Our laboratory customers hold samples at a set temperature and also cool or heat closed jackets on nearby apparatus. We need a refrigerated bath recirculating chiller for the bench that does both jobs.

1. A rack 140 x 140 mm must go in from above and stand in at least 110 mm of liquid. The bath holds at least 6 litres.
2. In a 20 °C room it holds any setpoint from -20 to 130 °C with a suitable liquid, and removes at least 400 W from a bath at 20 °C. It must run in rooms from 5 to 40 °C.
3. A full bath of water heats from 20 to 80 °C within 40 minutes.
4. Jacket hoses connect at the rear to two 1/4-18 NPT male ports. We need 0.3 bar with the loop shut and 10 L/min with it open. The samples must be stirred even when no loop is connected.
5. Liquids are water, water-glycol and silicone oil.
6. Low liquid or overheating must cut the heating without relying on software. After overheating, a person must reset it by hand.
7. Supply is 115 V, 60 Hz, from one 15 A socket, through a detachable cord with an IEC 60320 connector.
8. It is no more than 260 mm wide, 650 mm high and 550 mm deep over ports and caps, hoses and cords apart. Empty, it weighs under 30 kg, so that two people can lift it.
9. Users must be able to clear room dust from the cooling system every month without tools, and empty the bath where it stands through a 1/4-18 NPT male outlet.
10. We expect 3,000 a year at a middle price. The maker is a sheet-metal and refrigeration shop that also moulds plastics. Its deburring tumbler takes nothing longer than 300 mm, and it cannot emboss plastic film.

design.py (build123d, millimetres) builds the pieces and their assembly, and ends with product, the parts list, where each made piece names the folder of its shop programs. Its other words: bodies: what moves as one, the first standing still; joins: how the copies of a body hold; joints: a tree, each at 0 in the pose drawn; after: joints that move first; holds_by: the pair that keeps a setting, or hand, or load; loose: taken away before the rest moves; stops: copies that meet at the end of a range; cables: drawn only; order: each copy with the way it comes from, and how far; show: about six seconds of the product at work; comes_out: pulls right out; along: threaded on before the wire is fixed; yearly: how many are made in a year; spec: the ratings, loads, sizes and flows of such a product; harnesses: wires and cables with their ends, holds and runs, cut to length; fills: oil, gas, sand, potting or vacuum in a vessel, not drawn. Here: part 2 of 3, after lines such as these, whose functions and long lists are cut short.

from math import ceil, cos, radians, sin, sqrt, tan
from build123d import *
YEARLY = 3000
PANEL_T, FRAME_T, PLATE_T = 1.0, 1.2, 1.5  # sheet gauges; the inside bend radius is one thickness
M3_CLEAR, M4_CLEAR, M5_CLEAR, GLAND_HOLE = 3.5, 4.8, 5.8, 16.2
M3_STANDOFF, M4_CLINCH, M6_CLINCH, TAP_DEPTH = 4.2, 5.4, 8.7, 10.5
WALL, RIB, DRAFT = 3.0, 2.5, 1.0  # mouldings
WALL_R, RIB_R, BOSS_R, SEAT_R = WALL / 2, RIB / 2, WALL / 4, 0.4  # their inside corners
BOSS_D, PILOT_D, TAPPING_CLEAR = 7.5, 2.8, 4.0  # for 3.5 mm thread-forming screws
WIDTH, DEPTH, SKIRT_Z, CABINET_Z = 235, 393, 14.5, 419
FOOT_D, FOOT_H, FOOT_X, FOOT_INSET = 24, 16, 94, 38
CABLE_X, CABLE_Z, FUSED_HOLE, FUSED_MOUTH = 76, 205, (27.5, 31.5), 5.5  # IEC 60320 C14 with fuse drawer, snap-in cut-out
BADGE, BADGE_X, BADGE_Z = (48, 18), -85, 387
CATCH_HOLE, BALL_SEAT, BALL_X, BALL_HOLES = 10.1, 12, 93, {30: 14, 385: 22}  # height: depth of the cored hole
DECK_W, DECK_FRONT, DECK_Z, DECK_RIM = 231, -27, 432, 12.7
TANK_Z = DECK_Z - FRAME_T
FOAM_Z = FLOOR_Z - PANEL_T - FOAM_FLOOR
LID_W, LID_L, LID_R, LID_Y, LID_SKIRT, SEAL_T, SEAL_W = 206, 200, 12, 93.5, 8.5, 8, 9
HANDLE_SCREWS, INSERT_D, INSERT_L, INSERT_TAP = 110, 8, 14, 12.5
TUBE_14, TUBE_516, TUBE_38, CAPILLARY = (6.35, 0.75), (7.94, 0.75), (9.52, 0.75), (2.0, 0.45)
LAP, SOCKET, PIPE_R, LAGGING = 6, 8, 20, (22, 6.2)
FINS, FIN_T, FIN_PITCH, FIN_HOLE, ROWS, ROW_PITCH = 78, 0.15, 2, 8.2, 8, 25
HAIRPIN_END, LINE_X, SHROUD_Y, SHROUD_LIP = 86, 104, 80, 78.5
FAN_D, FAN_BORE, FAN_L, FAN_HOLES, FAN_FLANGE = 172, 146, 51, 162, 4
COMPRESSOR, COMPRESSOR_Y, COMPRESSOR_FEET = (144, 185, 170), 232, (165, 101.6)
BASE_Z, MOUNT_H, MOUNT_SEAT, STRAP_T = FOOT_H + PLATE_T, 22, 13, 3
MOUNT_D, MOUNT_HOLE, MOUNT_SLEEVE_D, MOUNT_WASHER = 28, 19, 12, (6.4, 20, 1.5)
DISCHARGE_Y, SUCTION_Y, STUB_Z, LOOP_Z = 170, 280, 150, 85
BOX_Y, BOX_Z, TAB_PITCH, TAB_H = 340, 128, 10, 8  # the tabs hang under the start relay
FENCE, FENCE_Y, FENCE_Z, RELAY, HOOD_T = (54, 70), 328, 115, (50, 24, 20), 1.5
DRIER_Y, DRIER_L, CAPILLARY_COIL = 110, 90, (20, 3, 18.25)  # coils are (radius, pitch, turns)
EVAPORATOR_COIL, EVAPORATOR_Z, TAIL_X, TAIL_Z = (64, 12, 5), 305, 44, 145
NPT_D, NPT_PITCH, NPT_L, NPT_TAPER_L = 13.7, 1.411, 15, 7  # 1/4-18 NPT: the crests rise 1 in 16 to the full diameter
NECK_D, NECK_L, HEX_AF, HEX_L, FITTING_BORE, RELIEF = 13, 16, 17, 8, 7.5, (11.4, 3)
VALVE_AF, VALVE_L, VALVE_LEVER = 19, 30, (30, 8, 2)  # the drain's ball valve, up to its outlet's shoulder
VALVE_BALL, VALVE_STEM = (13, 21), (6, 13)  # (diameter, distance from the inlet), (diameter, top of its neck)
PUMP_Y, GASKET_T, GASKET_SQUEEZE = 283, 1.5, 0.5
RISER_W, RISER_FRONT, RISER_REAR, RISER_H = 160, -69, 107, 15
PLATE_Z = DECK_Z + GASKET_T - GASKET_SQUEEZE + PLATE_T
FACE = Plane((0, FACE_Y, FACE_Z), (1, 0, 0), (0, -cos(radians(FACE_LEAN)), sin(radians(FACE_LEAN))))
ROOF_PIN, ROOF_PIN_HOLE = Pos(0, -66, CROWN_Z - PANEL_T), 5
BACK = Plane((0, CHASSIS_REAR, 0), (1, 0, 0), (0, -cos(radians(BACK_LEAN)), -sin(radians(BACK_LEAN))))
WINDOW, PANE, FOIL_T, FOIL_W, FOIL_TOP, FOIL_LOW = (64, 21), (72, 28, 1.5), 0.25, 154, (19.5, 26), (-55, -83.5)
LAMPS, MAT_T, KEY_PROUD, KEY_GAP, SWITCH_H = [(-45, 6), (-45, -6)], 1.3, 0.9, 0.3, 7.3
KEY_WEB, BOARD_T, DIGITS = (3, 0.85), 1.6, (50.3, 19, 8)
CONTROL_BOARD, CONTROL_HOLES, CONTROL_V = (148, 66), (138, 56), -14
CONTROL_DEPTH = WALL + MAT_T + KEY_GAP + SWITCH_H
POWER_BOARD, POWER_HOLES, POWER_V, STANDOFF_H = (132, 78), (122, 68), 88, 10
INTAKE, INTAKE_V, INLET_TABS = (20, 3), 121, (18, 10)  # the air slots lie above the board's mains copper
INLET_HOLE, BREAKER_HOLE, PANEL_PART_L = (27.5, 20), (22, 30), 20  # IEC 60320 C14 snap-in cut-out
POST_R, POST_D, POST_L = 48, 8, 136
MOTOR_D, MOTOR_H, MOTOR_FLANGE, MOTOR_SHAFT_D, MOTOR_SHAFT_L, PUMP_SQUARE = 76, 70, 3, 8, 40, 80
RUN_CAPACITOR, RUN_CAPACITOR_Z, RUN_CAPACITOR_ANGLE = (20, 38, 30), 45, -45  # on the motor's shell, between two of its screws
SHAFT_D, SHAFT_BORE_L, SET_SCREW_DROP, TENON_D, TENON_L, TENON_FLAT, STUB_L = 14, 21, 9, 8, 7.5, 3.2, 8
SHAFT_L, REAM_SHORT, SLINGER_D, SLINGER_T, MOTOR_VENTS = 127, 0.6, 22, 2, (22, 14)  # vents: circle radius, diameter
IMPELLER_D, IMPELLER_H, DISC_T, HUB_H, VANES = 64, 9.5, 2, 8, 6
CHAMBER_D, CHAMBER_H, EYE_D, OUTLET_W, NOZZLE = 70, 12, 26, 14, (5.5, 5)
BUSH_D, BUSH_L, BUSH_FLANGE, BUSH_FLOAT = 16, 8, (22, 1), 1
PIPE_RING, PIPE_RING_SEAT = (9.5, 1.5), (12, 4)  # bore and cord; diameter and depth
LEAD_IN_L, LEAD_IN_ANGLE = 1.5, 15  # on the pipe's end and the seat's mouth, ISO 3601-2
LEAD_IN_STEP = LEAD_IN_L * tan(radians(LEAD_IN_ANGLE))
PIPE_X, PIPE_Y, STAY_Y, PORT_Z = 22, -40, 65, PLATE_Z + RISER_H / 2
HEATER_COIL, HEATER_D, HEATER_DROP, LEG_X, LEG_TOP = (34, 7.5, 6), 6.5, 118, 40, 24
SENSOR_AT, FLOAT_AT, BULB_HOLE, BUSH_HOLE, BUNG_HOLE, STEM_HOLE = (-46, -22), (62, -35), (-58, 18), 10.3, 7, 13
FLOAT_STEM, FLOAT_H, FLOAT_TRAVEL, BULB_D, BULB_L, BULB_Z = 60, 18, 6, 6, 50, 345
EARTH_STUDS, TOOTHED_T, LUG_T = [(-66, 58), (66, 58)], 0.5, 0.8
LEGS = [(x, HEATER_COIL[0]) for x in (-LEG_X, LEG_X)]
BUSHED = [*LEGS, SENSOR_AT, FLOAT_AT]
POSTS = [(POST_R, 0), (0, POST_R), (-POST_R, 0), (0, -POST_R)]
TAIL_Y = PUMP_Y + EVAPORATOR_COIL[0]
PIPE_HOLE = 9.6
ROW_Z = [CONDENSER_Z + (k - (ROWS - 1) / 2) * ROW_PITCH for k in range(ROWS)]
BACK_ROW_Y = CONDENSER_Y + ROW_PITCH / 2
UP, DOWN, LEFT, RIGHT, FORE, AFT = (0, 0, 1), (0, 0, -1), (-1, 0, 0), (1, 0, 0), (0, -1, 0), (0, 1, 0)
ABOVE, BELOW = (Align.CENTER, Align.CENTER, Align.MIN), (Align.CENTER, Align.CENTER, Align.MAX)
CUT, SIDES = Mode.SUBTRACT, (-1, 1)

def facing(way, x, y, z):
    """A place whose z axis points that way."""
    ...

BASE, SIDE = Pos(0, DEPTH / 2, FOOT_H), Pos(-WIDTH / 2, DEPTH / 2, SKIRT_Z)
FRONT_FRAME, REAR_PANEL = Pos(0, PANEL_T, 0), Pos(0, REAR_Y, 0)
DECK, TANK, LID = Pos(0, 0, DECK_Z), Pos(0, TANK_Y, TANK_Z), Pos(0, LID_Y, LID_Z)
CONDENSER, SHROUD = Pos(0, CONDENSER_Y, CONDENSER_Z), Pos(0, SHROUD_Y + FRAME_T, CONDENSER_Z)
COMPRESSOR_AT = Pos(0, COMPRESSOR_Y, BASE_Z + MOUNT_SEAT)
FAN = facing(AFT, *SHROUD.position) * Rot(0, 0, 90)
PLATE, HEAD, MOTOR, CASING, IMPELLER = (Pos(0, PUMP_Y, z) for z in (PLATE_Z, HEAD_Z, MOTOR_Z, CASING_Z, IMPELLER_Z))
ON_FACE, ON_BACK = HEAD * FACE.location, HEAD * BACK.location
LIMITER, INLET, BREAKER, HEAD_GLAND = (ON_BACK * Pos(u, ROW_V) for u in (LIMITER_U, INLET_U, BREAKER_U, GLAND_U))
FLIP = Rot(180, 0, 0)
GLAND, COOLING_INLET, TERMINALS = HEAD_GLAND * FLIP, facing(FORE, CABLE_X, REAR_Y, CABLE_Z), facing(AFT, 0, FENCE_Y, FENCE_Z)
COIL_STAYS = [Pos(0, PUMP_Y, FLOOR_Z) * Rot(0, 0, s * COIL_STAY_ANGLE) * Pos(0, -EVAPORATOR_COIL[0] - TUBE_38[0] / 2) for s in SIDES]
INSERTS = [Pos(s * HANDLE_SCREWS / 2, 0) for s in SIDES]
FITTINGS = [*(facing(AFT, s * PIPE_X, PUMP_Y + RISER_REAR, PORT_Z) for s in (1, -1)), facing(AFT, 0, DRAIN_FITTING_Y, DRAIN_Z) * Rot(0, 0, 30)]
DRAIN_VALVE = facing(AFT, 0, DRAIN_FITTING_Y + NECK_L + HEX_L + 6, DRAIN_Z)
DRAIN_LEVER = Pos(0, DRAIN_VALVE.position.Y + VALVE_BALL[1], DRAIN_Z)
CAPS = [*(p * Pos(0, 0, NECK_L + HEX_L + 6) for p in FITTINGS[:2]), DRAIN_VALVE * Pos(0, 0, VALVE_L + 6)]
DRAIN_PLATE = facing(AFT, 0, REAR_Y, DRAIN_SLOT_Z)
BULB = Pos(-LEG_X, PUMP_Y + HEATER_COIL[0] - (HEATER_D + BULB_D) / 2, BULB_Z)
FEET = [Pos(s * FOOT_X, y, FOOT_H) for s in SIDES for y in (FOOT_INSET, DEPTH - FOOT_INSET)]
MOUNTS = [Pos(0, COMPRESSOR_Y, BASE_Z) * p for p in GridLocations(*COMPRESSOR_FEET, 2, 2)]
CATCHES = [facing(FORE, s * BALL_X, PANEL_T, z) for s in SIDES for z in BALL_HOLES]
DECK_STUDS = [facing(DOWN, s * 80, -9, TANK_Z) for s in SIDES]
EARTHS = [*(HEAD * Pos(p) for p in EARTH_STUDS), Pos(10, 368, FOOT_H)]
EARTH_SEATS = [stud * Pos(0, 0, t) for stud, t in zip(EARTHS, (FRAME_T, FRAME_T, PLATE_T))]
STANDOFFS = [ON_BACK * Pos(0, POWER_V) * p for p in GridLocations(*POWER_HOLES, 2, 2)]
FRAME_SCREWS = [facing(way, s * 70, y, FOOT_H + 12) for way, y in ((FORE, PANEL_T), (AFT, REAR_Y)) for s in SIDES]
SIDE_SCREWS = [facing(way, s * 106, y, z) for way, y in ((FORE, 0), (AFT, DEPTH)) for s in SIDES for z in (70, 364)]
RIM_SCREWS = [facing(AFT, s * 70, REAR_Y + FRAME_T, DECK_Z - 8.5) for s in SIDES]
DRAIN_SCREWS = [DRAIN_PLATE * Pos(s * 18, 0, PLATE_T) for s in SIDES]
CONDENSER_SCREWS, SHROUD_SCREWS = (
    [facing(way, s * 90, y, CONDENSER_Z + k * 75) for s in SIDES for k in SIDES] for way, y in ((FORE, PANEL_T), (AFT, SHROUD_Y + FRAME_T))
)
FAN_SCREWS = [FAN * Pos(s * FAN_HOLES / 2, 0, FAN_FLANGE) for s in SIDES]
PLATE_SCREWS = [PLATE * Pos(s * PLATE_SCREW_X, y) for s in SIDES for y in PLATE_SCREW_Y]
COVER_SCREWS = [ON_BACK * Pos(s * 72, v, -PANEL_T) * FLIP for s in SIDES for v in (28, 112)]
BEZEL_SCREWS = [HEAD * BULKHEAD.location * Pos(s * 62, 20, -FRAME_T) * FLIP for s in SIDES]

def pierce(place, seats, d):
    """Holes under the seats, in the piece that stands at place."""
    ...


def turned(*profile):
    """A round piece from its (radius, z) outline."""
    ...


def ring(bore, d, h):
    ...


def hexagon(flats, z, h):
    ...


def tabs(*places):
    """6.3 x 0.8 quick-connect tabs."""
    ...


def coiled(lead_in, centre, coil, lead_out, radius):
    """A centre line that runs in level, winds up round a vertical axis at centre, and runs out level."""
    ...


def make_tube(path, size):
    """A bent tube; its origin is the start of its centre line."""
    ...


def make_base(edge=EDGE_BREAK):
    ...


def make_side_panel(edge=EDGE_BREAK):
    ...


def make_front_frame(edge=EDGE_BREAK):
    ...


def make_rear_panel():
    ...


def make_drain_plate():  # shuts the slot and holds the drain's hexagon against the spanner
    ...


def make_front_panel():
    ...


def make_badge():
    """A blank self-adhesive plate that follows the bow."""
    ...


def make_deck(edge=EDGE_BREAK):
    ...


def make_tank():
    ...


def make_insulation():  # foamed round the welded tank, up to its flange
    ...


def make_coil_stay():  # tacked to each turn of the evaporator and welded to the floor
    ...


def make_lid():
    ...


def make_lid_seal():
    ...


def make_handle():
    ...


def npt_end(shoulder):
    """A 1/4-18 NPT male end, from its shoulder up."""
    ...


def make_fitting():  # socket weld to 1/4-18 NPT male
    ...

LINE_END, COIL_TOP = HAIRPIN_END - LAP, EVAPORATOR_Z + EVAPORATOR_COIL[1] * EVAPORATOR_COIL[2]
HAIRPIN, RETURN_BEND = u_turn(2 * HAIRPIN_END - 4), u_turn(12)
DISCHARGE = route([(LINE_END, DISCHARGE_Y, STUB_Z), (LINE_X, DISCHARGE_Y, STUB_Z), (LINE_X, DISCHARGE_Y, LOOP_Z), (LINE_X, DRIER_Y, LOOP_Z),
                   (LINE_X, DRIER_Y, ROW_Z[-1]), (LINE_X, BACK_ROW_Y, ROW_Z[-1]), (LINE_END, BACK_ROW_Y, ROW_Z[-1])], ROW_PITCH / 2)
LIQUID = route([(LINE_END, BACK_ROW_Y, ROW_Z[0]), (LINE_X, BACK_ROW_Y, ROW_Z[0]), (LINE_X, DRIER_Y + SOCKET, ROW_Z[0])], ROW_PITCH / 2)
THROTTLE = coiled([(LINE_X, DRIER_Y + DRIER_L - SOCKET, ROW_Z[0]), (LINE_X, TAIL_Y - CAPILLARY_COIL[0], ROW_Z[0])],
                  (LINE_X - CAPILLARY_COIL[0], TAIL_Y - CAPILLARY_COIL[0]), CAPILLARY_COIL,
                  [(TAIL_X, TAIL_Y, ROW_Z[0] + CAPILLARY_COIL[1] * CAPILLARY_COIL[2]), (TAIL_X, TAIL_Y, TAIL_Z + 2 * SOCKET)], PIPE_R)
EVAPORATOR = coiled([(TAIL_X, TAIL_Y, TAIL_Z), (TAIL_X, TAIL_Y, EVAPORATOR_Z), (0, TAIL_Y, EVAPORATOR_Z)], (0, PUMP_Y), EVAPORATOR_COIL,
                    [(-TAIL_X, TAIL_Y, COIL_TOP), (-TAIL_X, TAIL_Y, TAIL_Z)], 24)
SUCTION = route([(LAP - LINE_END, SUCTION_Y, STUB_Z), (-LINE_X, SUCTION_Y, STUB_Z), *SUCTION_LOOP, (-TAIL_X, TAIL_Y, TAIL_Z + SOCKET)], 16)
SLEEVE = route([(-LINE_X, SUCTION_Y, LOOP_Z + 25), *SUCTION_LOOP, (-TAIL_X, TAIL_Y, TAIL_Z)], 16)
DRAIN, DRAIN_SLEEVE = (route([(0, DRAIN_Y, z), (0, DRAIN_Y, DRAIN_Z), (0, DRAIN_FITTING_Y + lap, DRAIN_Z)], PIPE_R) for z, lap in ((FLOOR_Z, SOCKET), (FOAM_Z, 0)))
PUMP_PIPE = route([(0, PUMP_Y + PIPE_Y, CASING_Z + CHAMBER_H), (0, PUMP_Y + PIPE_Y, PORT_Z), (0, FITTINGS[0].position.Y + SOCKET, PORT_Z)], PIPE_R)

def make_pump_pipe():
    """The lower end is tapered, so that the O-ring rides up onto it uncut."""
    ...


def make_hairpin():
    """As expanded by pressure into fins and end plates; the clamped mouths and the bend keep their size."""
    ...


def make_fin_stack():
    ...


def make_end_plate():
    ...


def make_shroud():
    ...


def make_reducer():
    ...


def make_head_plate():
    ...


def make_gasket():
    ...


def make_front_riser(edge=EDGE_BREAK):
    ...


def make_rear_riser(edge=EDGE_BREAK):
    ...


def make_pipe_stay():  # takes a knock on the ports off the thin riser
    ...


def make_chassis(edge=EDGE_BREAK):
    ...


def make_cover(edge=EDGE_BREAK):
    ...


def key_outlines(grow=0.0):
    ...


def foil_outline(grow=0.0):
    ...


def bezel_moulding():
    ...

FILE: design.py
def make_bezel():
    with BuildPart() as bezel:
        add(bezel_moulding())
        pierce(Location(), [ROOF_PIN], ROOF_PIN_HOLE)
    return bezel.part


def make_foil():  # the two lamps shine through it
    with BuildPart() as foil:
        with BuildSketch():
            add(foil_outline())
        extrude(amount=FOIL_T)
        with BuildSketch():
            Rectangle(*WINDOW)
            key_outlines(0.5)
        extrude(amount=FOIL_T, mode=CUT)
    return foil.part


def make_pane():
    with BuildPart() as pane:
        with BuildSketch():
            RectangleRounded(*PANE[:2], 1)
        extrude(amount=PANE[2])
    return pane.part


def make_keymat():
    with BuildPart() as mat:
        with BuildSketch():
            with Locations((0, CONTROL_V)):
                RectangleRounded(CONTROL_BOARD[0] + 2, CONTROL_BOARD[1] + 2, 5)
                with GridLocations(*CONTROL_HOLES, 2, 2):
                    Circle(BOSS_D / 2 + BOSS_R, mode=CUT)
            Rectangle(*WINDOW, mode=CUT)
            with Locations(LAMPS):
                Circle(2.5, mode=CUT)
        extrude(amount=-MAT_T)
        with BuildSketch():  # the mat is bonded to the bezel and keeps liquid out; each key gives on a thin web
            key_outlines(KEY_WEB[0])
        extrude(amount=KEY_WEB[1] - MAT_T, mode=CUT)
        with BuildSketch(Plane.XY.offset(-MAT_T)):
            key_outlines()
        extrude(amount=MAT_T + WALL + KEY_PROUD)
        fillet(mat.edges().group_by(Axis.Z)[-1], 0.5)
    return mat.part


def make_board(size, holes, d):
    with BuildPart() as board:
        Box(*size, BOARD_T, align=ABOVE)
        with GridLocations(*holes, 2, 2):
            Hole(d / 2)
    return board.part


def make_control_board():
    return make_board(CONTROL_BOARD, CONTROL_HOLES, TAPPING_CLEAR)


def make_power_board():
    return make_board(POWER_BOARD, POWER_HOLES, M3_CLEAR)


# ---------------------------------------------------------------- pump
def pump_square(t):
    """The flange that motor, casing and casing cover share."""
    with BuildPart() as flange:
        with BuildSketch():
            RectangleRounded(PUMP_SQUARE, PUMP_SQUARE, 6, rotation=45)
            with Locations(POSTS):
                Circle(2.25, mode=CUT)
        extrude(amount=t)
    return flange.part


def outlet_outline(grow):
    with Locations((PIPE_X, PIPE_Y / 2)):
        SlotCenterToCenter(-PIPE_Y, OUTLET_W + 2 * grow, rotation=90)


def make_casing_flange(t):
    with BuildPart() as flange:
        add(pump_square(t))
        with BuildSketch():
            outlet_outline(RIB + 1.5)
        extrude(amount=t)
    return flange.part


def chamber(grow):
    """The room round the impeller with its tangential outlet."""
    with BuildPart() as room:
        Cone(CHAMBER_D / 2 + grow, CHAMBER_D / 2 + grow - 0.25, CHAMBER_H + grow, align=ABOVE)
        with BuildSketch():
            outlet_outline(grow)
        extrude(amount=CHAMBER_H + grow, taper=DRAFT)
        fillet(room.edges(Select.NEW).filter_by(Plane.XY, reverse=True), RIB)
        fillet(room.faces().sort_by(Axis.Z)[-1].edges(), RIB_R + grow)
    return room.part


def nozzle():
    with BuildPart() as notch:
        with BuildSketch(), Locations((PIPE_X, PIPE_Y - 10)):
            Rectangle(NOZZLE[0], 12)
        extrude(amount=NOZZLE[1], taper=5)
    return notch.part


def make_casing():
    """The shaft hangs on the motor's bearings alone; the bush floats with it, and pressure holds its flange to the roof."""
    with BuildPart() as casing:
        add(make_casing_flange(WALL))
        add(chamber(RIB))
        fillet(casing.edges(Select.NEW), RIB_R)
        for place, bore, (seat, depth) in (((0, 0), BUSH_D + 2 * BUSH_FLOAT, (BUSH_FLANGE[0] + 2 * (BUSH_FLOAT + SEAT_R), BUSH_FLANGE[1])),
                                           ((PIPE_X, PIPE_Y), PIPE_HOLE + 0.2, PIPE_RING_SEAT)):
            with Locations((*place, CHAMBER_H)):
                Cone(bore / 2 + WALL, bore / 2 + WALL - 0.15, BUSH_L, align=ABOVE)
                fillet(casing.edges(Select.NEW), RIB_R)
                Cylinder(seat / 2, 2 * depth, mode=CUT)
                fillet(casing.edges(Select.LAST).sort_by(Axis.Z)[-1], SEAT_R)
                Hole(bore / 2)
        add([chamber(0), nozzle()], mode=CUT)
        with Locations((PIPE_X, PIPE_Y, CHAMBER_H)):  # the ring's lead-in
            Cone(PIPE_RING_SEAT[0] / 2 + 2 * LEAD_IN_STEP, PIPE_RING_SEAT[0] / 2, 2 * LEAD_IN_L, mode=CUT)
    return casing.part


def make_casing_cover():
    with BuildPart() as cover:
        add(make_casing_flange(PLATE_T))
        Hole(EYE_D / 2)
    return cover.part


def make_impeller():  # one pressure stage: the loop comes back by that pressure, with no suction stage
    with BuildPart() as impeller:
        with BuildSketch(Plane.XY.offset(-IMPELLER_H)):  # vanes swept back from a clockwise turn
            with BuildLine(mode=Mode.PRIVATE) as vane:
                RadiusArc((12, 0), Vector(IMPELLER_D / 2 - 1.5, 0).rotate(Axis.Z, 30), -22)
            with PolarLocations(0, VANES):
                SlotArc(vane.edge(), 1.6)
        extrude(amount=IMPELLER_H - 1, taper=-DRAFT)
        Cone(TENON_D / 2 + 2.4, TENON_D / 2 + 2.6, HUB_H, align=BELOW)
        Cylinder(IMPELLER_D / 2 + DISC_T, DISC_T, align=BELOW)
        fillet(impeller.edges(Select.NEW), DISC_T / 2)
        Cylinder(IMPELLER_D / 2, IMPELLER_H, align=BELOW, mode=Mode.INTERSECT)  # the root radii run out at the rim
        with BuildSketch():
            Circle(TENON_D / 2 + 0.05)
            split(bisect_by=Plane.YZ.offset(TENON_FLAT + 0.05), keep=Keep.BOTTOM)
        extrude(amount=-HUB_H, mode=CUT)
    return impeller.part


def make_shaft():
    r, tenon, tip = SHAFT_D / 2, TENON_D / 2, -TENON_L - STUB_L
    with BuildPart() as shaft:
        add(turned((0, tip), (2.3, tip), (3, tip + 0.7), (3, -TENON_L - 1.5), (2.3, -TENON_L - 1.5), (2.3, -TENON_L),
                   (tenon, -TENON_L), (tenon, 0), (r, 0), (r, SHAFT_L), (0, SHAFT_L)))
        with Locations((TENON_FLAT + 1, 0)):
            Box(2, TENON_D, TENON_L, align=BELOW, mode=CUT)
        with Locations((0, 0, SHAFT_L)):  # the socket's flat floor sets the impeller's height
            Hole(MOTOR_SHAFT_D / 2 + 0.01, SHAFT_BORE_L - REAM_SHORT)
            Hole(MOTOR_SHAFT_D / 2 - 0.1, SHAFT_BORE_L)
        with Locations(facing(RIGHT, 0, 0, SHAFT_L - SET_SCREW_DROP)):
            Cylinder(1.5, SHAFT_D, align=ABOVE, mode=CUT)
    return shaft.part


def make_post():
    with BuildPart() as post:
        Cylinder(POST_D / 2, POST_L, align=BELOW)
        with Locations((0, 0, 0), (0, 0, -POST_L)):
            Hole(2, TAP_DEPTH)
            Hole(1.65, TAP_DEPTH + 3)
    return post.part


def make_slinger():
    return ring(MOTOR_SHAFT_D - 0.5, SLINGER_D, SLINGER_T)


# ---------------------------------------------------------------- bought units
def make_compressor():
    (w, length, h), local = COMPRESSOR, COMPRESSOR_AT.inverse()
    with BuildPart() as compressor:
        with BuildSketch(Plane.XY.offset(STRAP_T)):
            SlotOverall(length, w, rotation=90)
        extrude(amount=h)
        fillet(compressor.edges().filter_by(Plane.XY), 40)
        with BuildSketch():
            with GridLocations(0, COMPRESSOR_FEET[1], 1, 2):
                SlotCenterToCenter(COMPRESSOR_FEET[0], MOUNT_D)
            with GridLocations(*COMPRESSOR_FEET, 2, 2):
                Circle(MOUNT_HOLE / 2, mode=CUT)
        extrude(amount=STRAP_T)
        for seat, d in ((facing(RIGHT, HAIRPIN_END, DISCHARGE_Y, STUB_Z), TUBE_14[0]), (facing(LEFT, -LINE_END, SUCTION_Y, STUB_Z), TUBE_516[0])):
            with Locations(local * seat):
                Cylinder(d / 2 + 1, 35, align=BELOW)
                Hole(d / 2 + 0.05, 12)
        with Locations(local * facing(LEFT, -LINE_X, DISCHARGE_Y, STUB_Z)):  # charging tube, sealed
            Cylinder(TUBE_14[0] / 2, 50, align=BELOW)
        with Locations(local * TERMINALS):  # the fence, with a barb at each side for the cover
            Box(*FENCE, 14, align=BELOW)
        with BuildSketch(local * TERMINALS * Pos(0, 0, -1)):
            Rectangle(FENCE[0] + 1.2, 8)
        extrude(amount=1, taper=30)
        with Locations(local * Pos(0, BOX_Y, BOX_Z) * FLIP):  # relay, overload and terminals
            Box(*RELAY, align=BELOW)
            tabs(*[(k * TAB_PITCH, 0) for k in range(-2, 3)])
    return compressor.part


def make_terminal_cover():
    """Shut above and all round; the leads rise through a notch in its floor."""
    depth = RELAY[1] + 2
    with BuildPart() as cover:
        with BuildSketch(Plane.XY.offset(-3)):
            RectangleRounded(*(v + 2 * HOOD_T for v in FENCE), 2)
        extrude(amount=3 + depth + HOOD_T)
        fillet(cover.edges().group_by(Axis.Z)[-1], 1.5)
        Box(*FENCE, 2 * depth, mode=CUT)
        Box(2 * FENCE[0], 8.5, 2, mode=CUT)
        with Locations((0, FENCE[1] / 2)):
            Box(26, 4 * HOOD_T, 36, mode=CUT)
    return cover.part


def make_drier():
    inlet, outlet, end = TUBE_14[0] / 2 + 0.05, CAPILLARY[0] / 2 + 0.05, DRIER_L
    return turned((inlet, 0), (inlet + 0.8, 0), (inlet + 0.8, 8), (9.5, 18), (9.5, end - 18), (outlet + 0.8, end - 6), (outlet + 0.8, end),
                  (outlet, end), (outlet, end - 7), (8.7, end - 19), (8.7, 19), (inlet, 9))


def make_fan():
    with BuildPart() as fan:
        add([ring(FAN_BORE, FAN_D, FAN_FLANGE), ring(FAN_BORE, FAN_BORE + 4, FAN_L)])
        with Locations((0, 0, FAN_L)):
            Cylinder(28, 10, align=BELOW)
            with PolarLocations(0, 2, 45, 180):
                Box(FAN_BORE + 2, 6, 4, align=BELOW)
            Hole(4)
        with GridLocations(FAN_HOLES, 0, 2, 1):
            Hole(2.25)
    return fan.part


def make_fan_rotor():
    with BuildPart() as rotor:
        add(turned((0, 6), (28, 6), (28, FAN_L - 11), (3.97, FAN_L - 11), (3.97, FAN_L), (0, FAN_L)))
        with Locations((0, 0, 23)), PolarLocations(45, 5):
            Box(48, 44, 1.5, rotation=(-35, 0, 0))  # draws air in through the louvres
    return rotor.part


def make_motor():
    with BuildPart() as motor:
        add([pump_square(MOTOR_FLANGE), ring(MOTOR_D - 2, MOTOR_D, MOTOR_H + 14)])
        Cylinder(MOTOR_D / 2, MOTOR_H, align=ABOVE)
        with Locations(Rot(0, 0, RUN_CAPACITOR_ANGLE) * Pos(MOTOR_D / 2 - 1, 0, RUN_CAPACITOR_Z)):
            Box(*RUN_CAPACITOR, align=(Align.MIN, Align.CENTER, Align.CENTER))
        Hole(MOTOR_SHAFT_D / 2 + 0.03)
        with PolarLocations(MOTOR_VENTS[0], 8):
            Hole(MOTOR_VENTS[1] / 2)
    return motor.part


def make_motor_rotor():
    with BuildPart() as rotor:
        with Locations((0, 0, -MOTOR_SHAFT_L)):
            Cylinder(MOTOR_SHAFT_D / 2, MOTOR_SHAFT_L + MOTOR_H + 2, align=ABOVE)
        chamfer(rotor.edges().sort_by(Axis.Z)[0], 1)
        with Locations((MOTOR_SHAFT_D / 2, 0, -MOTOR_SHAFT_L)):  # flat for the set screw
            Box(1, MOTOR_SHAFT_D, 16, align=ABOVE, mode=CUT)
        with Locations((0, 0, MOTOR_H + 6.5)):
            Cylinder(9, 12)
            with PolarLocations(20, 6):
                Box(28, 11, 1, rotation=(-45, 0, 0))  # turning clockwise from above, it blows down
    return rotor.part


def make_bush():
    with BuildPart() as bush:
        add([ring(SHAFT_D + 0.1, BUSH_D, BUSH_L), ring(SHAFT_D + 0.1, *BUSH_FLANGE)])
    return bush.part


def make_bung():  # slit along one side
    """It closes head plate and chassis round the limiter's capillary."""
    r, top = BUNG_HOLE / 2 + 0.35, RISER_H + FRAME_T
    return turned((0.6, -5), (r - 1, -5), (r, -PLATE_T - 1), (r, top), (r + 2, top), (r + 2, top + 2), (0.6, top + 2))


def make_stem_grommet():
    """It closes the chassis round a heater leg, the sensor or the float's stem."""
    bore, r = HEATER_D / 2 - 0.25, STEM_HOLE / 2
    return turned((bore, -1.5), (r, -1.5), (r + 1, 0), (r, 0), (r, FRAME_T), (r + 1.5, FRAME_T), (r + 1.5, FRAME_T + 1.5), (bore, FRAME_T + 1.5))


def bulkhead_bush():
    """M10 x 1, its collar under the head plate."""
    return turned((0, -PLATE_T - 2), (8, -PLATE_T - 2), (8, -PLATE_T), (5, -PLATE_T), (5, 8), (0, 8))


def make_heater():
    r, pitch, turns = HEATER_COIL
    path = coiled([(-LEG_X, r, LEG_TOP), (-LEG_X, r, -HEATER_DROP), (0, r, -HEATER_DROP)], (0, 0), HEATER_COIL,
                  [(LEG_X, r, pitch * turns - HEATER_DROP), (LEG_X, r, LEG_TOP)], 12)
    with BuildPart() as heater:
        with BuildSketch(Plane(path @ 0, z_dir=path % 0)):
            Circle(HEATER_D / 2)
        sweep(path=path)
        with Locations(LEGS):
            add(bulkhead_bush())
            tabs((0, 0, LEG_TOP))
    return heater.part


def make_sensor():
    with BuildPart() as sensor:
        add([bulkhead_bush(), turned((0, -110), (2, -110), (2, 0), (0, 0))])
        Cylinder(HEATER_D / 2, LEG_TOP, align=ABOVE)
    return sensor.part


def make_float_switch():
    low, high = -FLOAT_STEM, FLOAT_H + FLOAT_TRAVEL - FLOAT_STEM
    with BuildPart() as stem:
        add([bulkhead_bush(), turned((0, low - 1), (7, low - 1), (7, low), (4, low), (4, high), (7, high), (7, high + 1), (4, high + 1), (4, 0), (0, 0))])
        Cylinder(HEATER_D / 2, LEG_TOP, align=ABOVE)
    return stem.part


def snap_in(hole):
    """A body that snaps into the back wall from outside."""
    with BuildPart() as body:
        Box(hole[0] + 3, hole[1] + 3, 2.5, align=BELOW)
        Box(hole[0] - 0.2, hole[1] - 0.2, PANEL_PART_L, align=ABOVE)
        with BuildSketch(Plane.XY.offset(FRAME_T)):
            Rectangle(10, hole[1] + 1)
        extrude(amount=4, taper=10)
    return body.part


def make_inlet(hole=INLET_HOLE, rise=0):
    across, up = (v / 2 for v in INLET_TABS)
    with BuildPart() as inlet:
        add(snap_in(hole))
        with BuildSketch(Pos(0, rise, 14.5)) as mouth:
            Rectangle(24.5, 16.5)
            chamfer(mouth.vertices().group_by(Axis.Y)[0], 4.5)
        extrude(amount=-17, mode=CUT)
        with Locations((0, rise)):
            with Locations((-7, 2), (7, 2), (0, -2)):
                Box(2, 4, 15, align=ABOVE)
            tabs((-across, up, PANEL_PART_L), (across, up, PANEL_PART_L), (0, -up, PANEL_PART_L))
    return inlet.part


def make_cooling_inlet():
    with BuildPart() as inlet:
        add(make_inlet(FUSED_HOLE, FUSED_MOUTH))
        with Locations((0, -10)):  # fuse drawer
            Box(24, 9, 3.5, align=BELOW)
    return inlet.part


def make_breaker():
    with BuildPart() as breaker:
        add(snap_in(BREAKER_HOLE))
        Box(17, 25, 14, mode=CUT)
        tabs(*[(s * 5.5, k * 8, PANEL_PART_L) for s in SIDES for k in SIDES])
    return breaker.part


def make_rocker():
    with BuildPart() as rocker:
        with BuildSketch(Plane.YZ):
            Polygon((-10.5, -7), (0, -4), (10.5, -3), (10.5, 2), (-10.5, 2), align=None)
        extrude(amount=8.45, both=True)
    return rocker.part


def make_limiter():
    with BuildPart() as limiter:
        with Locations((0, 0, FRAME_T)):
            Box(34, 30, PANEL_PART_L - FRAME_T, align=ABOVE)
            Cylinder(5, 8, align=BELOW)
        Cylinder(3.03, 20, mode=CUT)
        tabs(*[(s * 7, 7, PANEL_PART_L) for s in SIDES])
    return limiter.part


def make_limiter_knob():
    with BuildPart() as knob:
        add(turned((0, -18), (4, -18), (4, -8), (3, -8), (3, 10), (0, 10)))
        with Locations((0, 0, -18)):
            Box(1.2, 8, 4, mode=CUT)
    return knob.part


def make_drain_valve():
    (ball, middle), (stem, top) = VALVE_BALL, VALVE_STEM
    with BuildPart() as valve:
        add(hexagon(VALVE_AF, 0, VALVE_L))
        add(npt_end(VALVE_L))
        with Locations(facing(FORE, 0, 0, middle)):
            Cylinder(stem / 2 + 2, top, align=ABOVE)
            Cylinder(stem / 2 + 0.03, top + 1, align=ABOVE, mode=CUT)
        Cylinder(NPT_D / 2, 13, align=ABOVE, mode=CUT)
        Hole(FITTING_BORE / 2)
        with Locations((0, 0, middle)):
            Sphere(ball / 2 + 0.03, mode=CUT)
    return valve.part


def make_drain_lever():
    """With its stem and ball; the ball's bore runs along the lever, so a lever across the pipe is shut."""
    (length, width, t), (stem, top) = VALVE_LEVER, VALVE_STEM
    with BuildPart() as lever:
        Sphere(VALVE_BALL[0] / 2)
        Cylinder(stem / 2, top + 2, align=ABOVE)
        with Locations(((5 - length) / 2, 0, top + 1)):
            Box(length + 5, width, t, align=ABOVE)
        with Locations(facing(RIGHT, 0, 0, 0)):
            Cylinder(FITTING_BORE / 2, 2 * VALVE_BALL[0], mode=CUT)
    return lever.part


def make_bulb_clip():
    span = (HEATER_D + BULB_D) / 2
    with BuildPart() as clip:
        with BuildSketch():
            for grow, mode in ((0.35, Mode.ADD), (-0.15, CUT)):
                Circle(BULB_D / 2 + grow, mode=mode)
                with Locations((0, span)):
                    Circle(HEATER_D / 2 + grow, mode=mode)
            with Locations((3, span / 2)):
                Rectangle(8, 4, mode=CUT)
        extrude(amount=14)
    return clip.part


# ---------------------------------------------------------------- standard parts
def make_screw(d, length, head_d, head_h):
    with BuildPart() as screw:
        Cylinder(head_d / 2, head_h, align=ABOVE)
        fillet(screw.edges().sort_by(Axis.Z)[-1], head_h * 0.55)
        Cylinder(d / 2, length, align=BELOW)
        with Locations((0, 0, head_h)), PolarLocations(0, 2, 0, 180):
            Box(d, d / 5, head_h, mode=CUT)
    return screw.part


def make_nut(d, flats, h):
    with BuildPart() as nut:
        add(hexagon(flats, 0, h))
        Hole(d / 2)
    return nut.part


def make_clinch_nut(d, shank, body, h):
    return turned((d / 2, -0.9), (shank / 2, -0.9), (shank / 2, 0), (body / 2, 0), (body / 2, h), (d / 2, h))


def make_hex_stud(d, length, flats, h, socket=0):
    """A bolt, or with a tapped socket a male-female spacer."""
    with BuildPart() as bolt:
        add(hexagon(flats, 0, h))
        Cylinder(d / 2, length, align=BELOW)
        if socket:
            with Locations((0, 0, h)):
                Hole(d / 2, socket)
    return bolt.part


def make_cap():
    with BuildPart() as cap:
        add(hexagon(19, 0, 16))
        Cylinder(NPT_D / 2, 13, align=ABOVE, mode=CUT)
    return cap.part


def make_gland():
    with BuildPart() as gland:
        add([hexagon(19, 0, 3.5), turned((0, -8), (8, -8), (8, 5.5), (10.6, 5.5), (10.6, 19), (7.6, 25), (0, 25))])
        Hole(3.9)
    return gland.part


def make_ball_stud():
    with BuildPart() as stud:
        add([hexagon(8, 0, 9), turned((0, -9), (2, -9), (2, BALL_SEAT + 5), (0, BALL_SEAT + 5))])
        with Locations((0, 0, BALL_SEAT + 5)):
            Sphere(3)
    return stud.part


def make_catch():  # floats 0.3 in its hole
    with BuildPart() as catch:
        add(turned((3.5, -8), (4.3, -8), (5.5, -FRAME_T), (4.75, -FRAME_T), (4.75, 0), (6, 0), (6, 1), (3.8, 1), (3.6, -0.5), (2.6, -1.7), (2.6, -2.5), (3.05, -3.3)))
        with PolarLocations(0, 2, 0, 180):
            Box(12, 1.5, 8, align=BELOW, mode=CUT)
    return catch.part


def make_grommet():
    """1 mm lower than its sleeve, so that the bolt leaves the rubber free."""
    bore, neck, top, h = MOUNT_SLEEVE_D / 2, MOUNT_HOLE / 2, MOUNT_SEAT + STRAP_T, MOUNT_H - 1
    return turned((bore, 0), (MOUNT_D / 2, 0), (MOUNT_D / 2, MOUNT_SEAT), (neck, MOUNT_SEAT), (neck, top), (neck + 1.5, top), (neck, h), (bore, h))


def make_set_screw():
    return turned((0, -4), (1.1, -4), (1.5, -3.6), (1.5, 0), (0, 0))


def make_insert():  # drawn without its knurl
    return turned((2.5, 0), (INSERT_D / 2, 0), (INSERT_D / 2, INSERT_L), (0, INSERT_L), (0, INSERT_TAP), (2.5, INSERT_TAP))


def make_foot():
    return turned((0, -FOOT_H), (FOOT_D / 2 - 1, -FOOT_H), (FOOT_D / 2, 0), (3, 0), (3, 10), (0, 10))


def behind(seats, grip):
    """Where the nuts sit behind a grip of sheet."""
    return [seat * Pos(0, 0, -grip) * FLIP for seat in seats]


if __name__ == "__main__":
    board_screw, screw, handle_screw = make_screw(3, 6, 5.6, 2.4), make_screw(4, 10, 8, 3.1), make_screw(5, 12, 9.5, 3.7)
    tapping = make_screw(3.5, 9.5, 6.6, 2.9)
    clinch4, clinch6 = make_clinch_nut(4, M4_CLINCH, 7.9, 2), make_clinch_nut(6, M6_CLINCH, 11, 4)
    nut4, bush_nut, gland_nut = make_nut(4, 7, 3.2), make_nut(10, 16, 5), make_nut(16, 20, 5)
    stud, standoff, sleeve, washer = turned((0, 0), (2, 0), (2, 12), (0, 12)), ring(3, M3_STANDOFF, STANDOFF_H), ring(6.6, MOUNT_SLEEVE_D, MOUNT_H), ring(*MOUNT_WASHER)
    bolt, spacer = make_hex_stud(6, 30, 10, 4), make_hex_stud(4, 8, 7, RISER_H, socket=9)
    foot, grommet, catch, ball_stud, gland, cap = make_foot(), make_grommet(), make_catch(), make_ball_stud(), make_gland(), make_cap()
    side_panel, end_plate, fitting, post = make_side_panel(), make_end_plate(), make_fitting(), make_post()
    hairpin, return_bend, pump_pipe = make_hairpin(), make_tube(RETURN_BEND, TUBE_14), make_pump_pipe()
    assembly = Compound(children=[
        BASE * make_base(),  # Base-1
        *[p * foot for p in FEET],  # Foot
        *[p * Pos(0, 0, PLATE_T) * clinch6 for p in FEET],  # Foot nut
        FRONT_FRAME * make_front_frame(),  # Front frame-1
        REAR_PANEL * make_rear_panel(),  # Rear panel-1
        *[p * screw for p in FRAME_SCREWS],  # Frame screw
        *[p * clinch4 for p in behind(FRAME_SCREWS, FRAME_T + PLATE_T)],  # Frame nut
        SIDE * side_panel,  # Side panel-1
        Pos(WIDTH, 0, 0) * SIDE * Rot(0, 0, 180) * side_panel,  # Side panel-2
        *[p * screw for p in SIDE_SCREWS],  # Side screw
        *[p * clinch4 for p in behind(SIDE_SCREWS, PANEL_T + FRAME_T)],  # Side nut
        Location() * make_front_panel(),  # Front panel-1
        Pos(BADGE_X, 0, BADGE_Z) * make_badge(),  # Badge-1
        *[p * catch for p in CATCHES],  # Catch
        *[p * Pos(0, 0, BALL_SEAT + PANEL_T) * FLIP * ball_stud for p in CATCHES],  # Ball stud
        DECK * make_deck(),  # Deck-1
        *[p * stud for p in DECK_STUDS],  # Deck stud
        *[p * Pos(0, 0, FRAME_T) * nut4 for p in DECK_STUDS],  # Deck nut
        *[p * screw for p in RIM_SCREWS],  # Rim screw
        *[p * clinch4 for p in behind(RIM_SCREWS, 2 * FRAME_T)],  # Rim nut
        TANK * make_tank(),  # Tank-1
        TANK * make_insulation(),  # Insulation-1
        Pos(DRAIN @ 0) * make_tube(DRAIN, TUBE_38),  # Drain pipe-1
        Pos(DRAIN_SLEEVE @ 0) * make_tube(DRAIN_SLEEVE, LAGGING),  # Drain sleeve-1
        DRAIN_PLATE * make_drain_plate(),  # Drain plate-1
        *[p * screw for p in DRAIN_SCREWS],  # Drain screw
        *[p * clinch4 for p in behind(DRAIN_SCREWS, PLATE_T + FRAME_T)],  # Drain nut
        LID * make_lid(),  # Lid-1
        Pos(0, LID_Y, DECK_Z) * make_lid_seal(),  # Lid seal-1
        LID * make_handle(),  # Handle-1
        *[LID * p * make_insert() for p in INSERTS],  # Handle insert
        *[LID * p * handle_screw for p in behind(INSERTS, PANEL_T)],  # Handle screw
        CONDENSER * facing(RIGHT, -(FINS - 1) * FIN_PITCH / 2, 0, 0) * make_fin_stack(),  # Fin stack-1
        *[CONDENSER * Rot(0, a, 0) * end_plate for a in (0, 180)],  # End plate
        *[Pos(HAIRPIN_END, BACK_ROW_Y, z) * Rot(0, 0, 180) * hairpin for z in ROW_Z],  # Hairpin
        *[Pos(LINE_END, BACK_ROW_Y - (k + 1) % 2 * ROW_PITCH, z) * Rot(90, 0, 0) * return_bend for k, z in enumerate(ROW_Z[:-1])],  # Return bend
        *[p * screw for p in CONDENSER_SCREWS],  # Condenser screw
        *[p * clinch4 for p in behind(CONDENSER_SCREWS, 2 * FRAME_T)],  # Condenser nut
        SHROUD * make_shroud(),  # Shroud-1
        *[p * screw for p in SHROUD_SCREWS],  # Shroud screw
        *[p * clinch4 for p in behind(SHROUD_SCREWS, 2 * FRAME_T)],  # Shroud nut
        FAN * make_fan(),  # Fan-1
        FAN * make_fan_rotor(),  # Fan rotor-1
        *[p * screw for p in FAN_SCREWS],  # Fan screw, thread lock
        *[p * clinch4 for p in behind(FAN_SCREWS, FAN_FLANGE + FRAME_T)],  # Fan nut
        COMPRESSOR_AT * make_compressor(),  # Compressor-1
        TERMINALS * make_terminal_cover(),  # Terminal cover-1
        *[p * grommet for p in MOUNTS],  # Grommet
        *[p * sleeve for p in MOUNTS],  # Mount sleeve
        *[p * Pos(0, 0, MOUNT_H) * washer for p in MOUNTS],  # Mount washer
        *[p * Pos(0, 0, MOUNT_H + MOUNT_WASHER[2]) * bolt for p in MOUNTS],  # Mount bolt, thread lock
        *[p * clinch6 for p in behind(MOUNTS, PLATE_T)],  # Mount nut
        Pos(DISCHARGE @ 0) * make_tube(DISCHARGE, TUBE_14),  # Discharge line-1
        Pos(LIQUID @ 0) * make_tube(LIQUID, TUBE_14),  # Liquid line-1
        facing(AFT, LINE_X, DRIER_Y, ROW_Z[0]) * make_drier(),  # Drier-1
        Pos(THROTTLE @ 0) * make_tube(THROTTLE, CAPILLARY),  # Capillary-1
        Pos(TAIL_X, TAIL_Y, TAIL_Z) * make_reducer(),  # Reducer-1
        Pos(EVAPORATOR @ 0) * make_tube(EVAPORATOR, TUBE_38),  # Evaporator-1
        *[p * make_coil_stay() for p in COIL_STAYS],  # Coil stay
        Pos(SUCTION @ 0) * make_tube(SUCTION, TUBE_516),  # Suction line-1

        Pos(SLEEVE @ 0) * make_tube(SLEEVE, (20, 6)),  # Suction sleeve-1
        *[Pos(s * TAIL_X, TAIL_Y, TAIL_Z) * ring(PIPE_HOLE, LAGGING[0], FOAM_Z - TAIL_Z) for s in SIDES],  # Tail sleeve
        PLATE * make_head_plate(),  # Head plate-1
        Pos(0, PUMP_Y, DECK_Z) * make_gasket(),  # Gasket-1
        *[p * ring(5.3, 10, GASKET_T - GASKET_SQUEEZE) for p in behind(PLATE_SCREWS, PLATE_T)],  # Stop washer
        *[p * screw for p in PLATE_SCREWS],  # Plate screw
        *[p * clinch4 for p in behind(PLATE_SCREWS, PLATE_Z - TANK_Z)],  # Plate nut
        PLATE * make_front_riser(),  # Front riser-1
        PLATE * make_rear_riser(),  # Rear riser-1
        PLATE * facing(FORE, 0, STAY_Y, 0) * make_pipe_stay(),  # Pipe stay-1
        *[Pos(s * PIPE_X, 0, 0) * Pos(PUMP_PIPE @ 0) * pump_pipe for s in (1, -1)],  # Pump pipe
        *[p * fitting for p in FITTINGS],  # Fitting
        DRAIN_VALVE * make_drain_valve(),  # Drain valve-1
        DRAIN_LEVER * make_drain_lever(),  # Drain lever-1
        *[p * cap for p in CAPS],  # Cap
        PLATE * make_heater(),  # Heater-1
        PLATE * Pos(SENSOR_AT) * make_sensor(),  # Sensor-1
        PLATE * Pos(FLOAT_AT) * make_float_switch(),  # Float switch-1
        PLATE * Pos(*FLOAT_AT, FLOAT_TRAVEL - FLOAT_STEM) * ring(8.5, 24, FLOAT_H),  # Float-1
        *[PLATE * Pos(p) * bush_nut for p in BUSHED],  # Bush nut
        BULB * turned((0, 0), (BULB_D / 2, 2), (BULB_D / 2, BULB_L - 4), (1, BULB_L), (0, BULB_L)),  # Limiter phial-1
        BULB * Pos(0, 0, 20) * make_bulb_clip(),  # Phial clip-1
        PLATE * Pos(BULB_HOLE) * make_bung(),  # Bung-1
        *[HEAD * Pos(p) * make_stem_grommet() for p in BUSHED],  # Stem grommet
        *[PLATE * Pos(p) * spacer for p in POSTS],  # Spacer, thread lock
        *[PLATE * Pos(*p, -PLATE_T) * post for p in POSTS],  # Post
        MOTOR * make_motor(),  # Motor-1
        MOTOR * make_motor_rotor(),  # Motor rotor-1
        *[MOTOR * Pos(*p, MOTOR_FLANGE) * screw for p in POSTS],  # Motor screw, thread lock
        PLATE * Pos(0, 0, 6) * make_slinger(),  # Slinger-1
        IMPELLER * make_shaft(),  # Shaft-1
        IMPELLER * facing(RIGHT, MOTOR_SHAFT_D / 2 + 3.5, 0, SHAFT_L - SET_SCREW_DROP) * make_set_screw(),  # Set screw, thread lock-1
        IMPELLER * make_impeller(),  # Impeller-1
        IMPELLER * Pos(0, 0, -HUB_H) * FLIP * make_nut(6, 10, 6),  # Impeller nut-1
        CASING * make_casing(),  # Casing-1
        CASING * Pos(0, 0, CHAMBER_H) * make_bush(),  # Bush-1
        CASING * Pos(PIPE_X, PIPE_Y, CHAMBER_H + PIPE_RING_SEAT[1] - PIPE_RING[1] / 2) * Torus(sum(PIPE_RING) / 2, PIPE_RING[1] / 2),  # Pipe O-ring-1
        CASING * Pos(0, 0, -PLATE_T) * make_casing_cover(),  # Casing cover-1
        *[CASING * Pos(*p, -PLATE_T) * FLIP * screw for p in POSTS],  # Casing screw, thread lock
        HEAD * make_chassis(),  # Chassis-1
        HEAD * make_cover(),  # Cover-1
        HEAD * ROOF_PIN * Cylinder(2, 6, align=BELOW),  # Roof pin-1
        *[p * screw for p in COVER_SCREWS],  # Cover screw
        *[p * clinch4 for p in behind(COVER_SCREWS, PANEL_T + FRAME_T)],  # Cover nut
        HEAD * make_bezel(),  # Bezel-1
        *[p * tapping for p in BEZEL_SCREWS],  # Bezel screw
        ON_FACE * Pos(0, 0, -FOIL_T) * make_foil(),  # Foil-1
        ON_FACE * Pos(0, 0, -FOIL_T - PANE[2]) * make_pane(),  # Pane-1
        ON_FACE * Pos(0, 0, -WALL) * make_keymat(),  # Keymat-1
        ON_FACE * Pos(0, CONTROL_V, -CONTROL_DEPTH - BOARD_T) * make_control_board(),  # Control board-1
        ON_FACE * Pos(0, 0, -CONTROL_DEPTH) * Box(*DIGITS, align=ABOVE),  # LED display-1
        *[ON_FACE * Pos(0, CONTROL_V, -CONTROL_DEPTH - BOARD_T) * p * FLIP * tapping for p in GridLocations(*CONTROL_HOLES, 2, 2)],  # Control screw
        ON_BACK * Pos(0, POWER_V, STANDOFF_H) * make_power_board(),  # Power board-1
        *[p * standoff for p in STANDOFFS],  # Standoff
        *[p * Pos(0, 0, STANDOFF_H + BOARD_T) * board_screw for p in STANDOFFS],  # Board screw
        INLET * make_inlet(),  # Inlet-1
        COOLING_INLET * make_cooling_inlet(),  # Cooling inlet-1
        BREAKER * make_breaker(),  # Breaker-1
        BREAKER * make_rocker(),  # Rocker-1
        LIMITER * make_limiter(),  # Limiter-1
        LIMITER * make_limiter_knob(),  # Limiter knob-1
        LIMITER * FLIP * bush_nut,  # Limiter nut-1
        GLAND * gland,  # Gland-1
        HEAD_GLAND * Pos(0, 0, FRAME_T) * gland_nut,  # Gland nut-1
        *[p * stud for p in EARTHS[::2]],  # Earth stud
        EARTHS[1] * Pos(0, 0, -RISER_H) * Cylinder(2, 25, align=ABOVE),  # Bond stud-1
        EARTHS[1] * FLIP * nut4,  # Bond nut-1
        *[p * ring(4.3, 8, TOOTHED_T) for p in EARTH_SEATS],  # Earth washer
        *[p * Pos(0, 0, TOOTHED_T + LUG_T) * nut4 for p in EARTH_SEATS],  # Earth nut
    ])


# ---------------------------------------------------------------- product
def copies(name, last, first=1):
    return [f"{name}-{k}" for k in range(first, last + 1)]


def made(material, finish, *names, **more):
    return {name: {"folder": name.lower().replace(" ", "_"), "material": material, "finish": finish, **more} for name in names}


def bought(what, material, finish, *names, **more):
    return {name: {"bought": what, "material": material, "finish": finish, **more} for name in names}


def thread(male, d, pitch, start, end, at=(0, 0)):
    return {"male": male, "d": d, "pitch": pitch, "from": [*at, start], "to": [*at, end]}


def put(what, way=UP, travel=30, **more):
    return {"put": [what] if isinstance(what, str) else what, **(more or {"from": tuple(way), "travel": travel})}


def group(name, first, *steps):
    return {"group": name, "steps": [{"put": [first]}, *steps]}


def joined(how, to, *names):
    return [[name, to, how] for name in names]


def at(place, *point):
    return tuple((place * Pos(*point)).position)


def end(on, by, where, out, **more):
    return {"on": on, "by": by, "at": where, "out": out, **more}


def spades(on, where, out, pitch=TAB_PITCH):
    return end(on, "spade 6.3", where, out, row=RIGHT, pitch=pitch)


def earth(k, out):
    return end(("Earth stud-1", "Bond stud-1", "Earth stud-2")[k - 1], "ring M4", at(EARTH_SEATS[k - 1], 0, 0, TOOTHED_T), out, row=UP)


def plug(board, ref, **more):
    return {"board": f"{board} board-1", "ref": ref, **more}


def sleeved(*via):
    return {"via": list(via), "cover": "sleeve"}


def lead(name, a, b, run, *wires, after="Casing screw, thread lock-4", **more):
    """A harness of one run, wired pin to pin; wires are (net, size and colour, amps)."""
    return {"name": name, "after": after, "ends": {"a": a, "b": b}, "runs": [["a", *run, "b"]],
            "wires": [[net, f"a.{k}", f"b.{k}", size, amps] for k, (net, size, amps) in enumerate(wires, 1)], **more}


TAB_SEAT, MAINS = PANEL_PART_L + 1, [("L", "AWG14 brown", 11.8), ("N", "AWG14 blue", 11.8)]
LINK = {"+5V": "red", "GND": "black", "HEAT": "orange", "COOL": "blue", "PUMP": "yellow", "LEVEL": "white"}
STAINLESS, BRIGHT, BLACK, IVORY = "stainless steel 304", "stainless steel", "black plastic", "#d8d6c8 plastic"
INWARD, OUTWARD, OFF_FACE, IN_FACE = tuple(BACK.z_dir), tuple(-BACK.z_dir), tuple(FACE.z_dir), tuple(-FACE.z_dir)
LID_OFF = (0, -0.6, 0.8)  # up and out from under the chin
BUSH_THREAD = thread(True, 10, 1, -PLATE_T, 8)
FAN_UNIT = "axial fan 172 x 51, 115 V 28 W, impedance protected"
MOTOR_UNIT = "open flanged induction motor 115 V 60 W output 3200 rpm, 8 mm shaft on ball bearings, with run capacitor, cooling fan and thermal protector"
FLOAT_UNIT = "reed float switch M10x1, 50 V 0.5 A, 180 C"
BREAKER_UNIT = "two-pole rocker switch with circuit breaker 250 V 15 A"
LIMITER_UNIT = "adjustable capillary safety thermostat (thermal cut-out) 30 to 180 C, manual reset"
VALVE_UNIT = "mini ball valve 1/4-18 NPT female to male, PTFE seats, -25 to 150 C"

product = {
    "name": "Refrigerated bath circulator",
    "yearly": YEARLY,
    "pieces": {
        **made("galvanised steel DX51D", "zinc steel", "Base", "Front frame", "End plate", "Shroud"),
        **made("steel DC01", "#f1eee4 paint", "Side panel", "Rear panel"),
        **made("steel DC01", "#dcd9d0 paint", "Chassis", "Cover"),
        **made("ABS V0", IVORY, "Front panel"),
        **made("PC-ABS V0", IVORY, "Bezel"),
        **made("melamine", IVORY, "Handle"),
        **made(STAINLESS, BRIGHT, "Deck", "Tank", "Lid", "Head plate", "Front riser", "Rear riser", "Casing cover"),
        **made(STAINLESS, BRIGHT, "Drain plate", "Pipe stay", "Coil stay"),
        **made(STAINLESS, BRIGHT, "Evaporator", "Drain pipe", "Pump pipe", "Fitting", "Shaft", "Post"),
        **made("copper", "copper", "Hairpin", set=True),
        **made("copper", "copper", "Return bend", "Discharge line", "Liquid line", "Suction line", "Capillary"),
        **made("aluminium 3003-H14", "aluminium", "Fin stack"),
        **made("brass CW617N", "brass", "Reducer"),
        **made("PPS-GF40", "#5a4632 plastic", "Casing", "Impeller"),
        **made("foam", "#d9c98f foam", "Insulation"),  # rigid polyisocyanurate for 150 C
        **made("foam", "dark grey foam", "Lid seal", "Gasket"),  # closed-cell silicone sponge
        **made("silicone", "dark grey rubber", "Slinger"),
        **made("rubber EPDM", "#2f5c9e rubber", "Keymat"),
        **made("PET", "#cfcdca plastic", "Foil"),
        **made("ABS", "brass", "Badge"),
        **made("acrylic", "#1c1a1c clear", "Pane"),
        **made("FR4", BLACK, "Control board"),
        **made("FR4", "green plastic", "Power board"),
        **bought("hermetic compressor R134a 115 V 300 W with start relay, capacitor and overload", "steel", "black paint", "Compressor", grams=9500),
        **bought("snap-on terminal cover, comes with the compressor", "PA6 V0", BLACK, "Terminal cover"),
        **bought(FAN_UNIT, "aluminium", "black paint", "Fan", grams=650),
        **bought(FAN_UNIT, "aluminium", "black paint", "Fan rotor", grams=250),
        **bought("filter drier 19 x 90, 1/4 in to capillary", "copper", "copper", "Drier", grams=33),
        # the sleeves are opened along a slit, laid round the pipe and glued shut
        **bought("slit pipe insulation 8 x 6", "foam", "black foam", "Suction sleeve", grams=4),
        **bought("slit pipe insulation 10 x 6", "foam", "black foam", "Tail sleeve", "Drain sleeve", grams=2),
        **bought(MOTOR_UNIT, "steel", "zinc steel", "Motor", grams=1450),
        **bought(MOTOR_UNIT, STAINLESS, BRIGHT, "Motor rotor", grams=60),
        **bought("coiled tubular immersion heater 115 V 850 W", "stainless steel 316", BRIGHT, "Heater", grams=300,
                 threads=[thread(True, 10, 1, -PLATE_T, 8, leg) for leg in LEGS]),
        **bought("Pt1000 temperature sensor 4 x 110, M10x1", "stainless steel 316", BRIGHT, "Sensor", grams=20, threads=[BUSH_THREAD]),
        **bought(FLOAT_UNIT, "stainless steel 316", BRIGHT, "Float switch", grams=30, threads=[BUSH_THREAD]),
        **bought(FLOAT_UNIT, "stainless steel 316", BRIGHT, "Float", grams=5),
        **bought(LIMITER_UNIT, "steel", "zinc steel", "Limiter", grams=50, threads=[thread(True, 10, 1, FRAME_T, FRAME_T - 8)]),
        **bought(LIMITER_UNIT, "PA6", BLACK, "Limiter knob", grams=5),
        **bought("liquid-filled phial 6 x 50, comes with the limiter", "stainless steel 316", BRIGHT, "Limiter phial", grams=6),
        **bought("slit silicone bung for a 7 mm hole", "silicone", "dark grey rubber", "Bung"),
        **bought("silicone grommet, bore 6, for a 13 mm hole", "silicone", "dark grey rubber", "Stem grommet"),
        **bought("ORING 9.5x1.5", "rubber EPDM", "black rubber", "Pipe O-ring"),
        **bought("twin spring clip 6 to 6.5", "stainless spring steel 301", BRIGHT, "Phial clip", flexible=True),
        # a detachable three-core mains cord goes in here
        **bought("mains inlet IEC 60320 C14, snap-in, 250 V 15 A", "PA6 V0", BLACK, "Inlet", grams=10),
        # it feeds only compressor and fan, 3.3 A; the slow fuse guards their AWG18 wires and rides through the start
        **bought("mains inlet IEC 60320 C14 with 5 x 20 fuse T 8 A, snap-in, 250 V 10 A", "PA6 V0", BLACK, "Cooling inlet", grams=16),
        **bought(BREAKER_UNIT, "PA6 V0", BLACK, "Breaker", "Rocker"),
        **bought("four-digit LED display 14 mm, green, common anode", "PC", "#161c12 plastic", "LED display", grams=8),
        **bought("flanged bush 14 x 16 x 8, flange 22 x 1", "PEEK", "#b9a888 plastic", "Bush"),
        **bought("pipe cap 1/4-18 NPT", "stainless steel 316", BRIGHT, "Cap", threads=[thread(False, NPT_D, NPT_PITCH, 0, 13)]),
        **bought(VALVE_UNIT, "stainless steel 316", BRIGHT, "Drain valve",
                 threads=[thread(False, NPT_D, NPT_PITCH, 0, 13), thread(True, NPT_D, NPT_PITCH, VALVE_L + RELIEF[1], VALVE_L + NPT_L)]),
        **bought(VALVE_UNIT, "stainless steel 316", BRIGHT, "Drain lever"),
        **bought("rubber foot 24 x 16 with M6 stud", "rubber NBR", "black rubber", "Foot", threads=[thread(True, 6, 1, 0, 10)]),
        **bought("compressor grommet 28 x 21", "rubber NR", "black rubber", "Grommet"),
        **bought("spacer sleeve 6.6 x 12 x 22", "steel", "zinc steel", "Mount sleeve"),
        **bought("large washer 6.4 x 20 x 1.5", "steel", "zinc steel", "Mount washer"),
        **bought("ball stud 6 with 4 mm thread-forming shank", "steel", "zinc steel", "Ball stud", threads=[thread(True, 4, -1.8, 0, -9)]),
        **bought("spring catch for a 6 mm ball stud, snap-in", "acetal (POM)", BLACK, "Catch", flexible=True),
        **bought("hexagon spacer M4 x 15, male-female", STAINLESS, BRIGHT, "Spacer, thread lock",
                 threads=[thread(True, 4, 0.7, 0, -8), thread(False, 4, 0.7, RISER_H, RISER_H - 9)]),
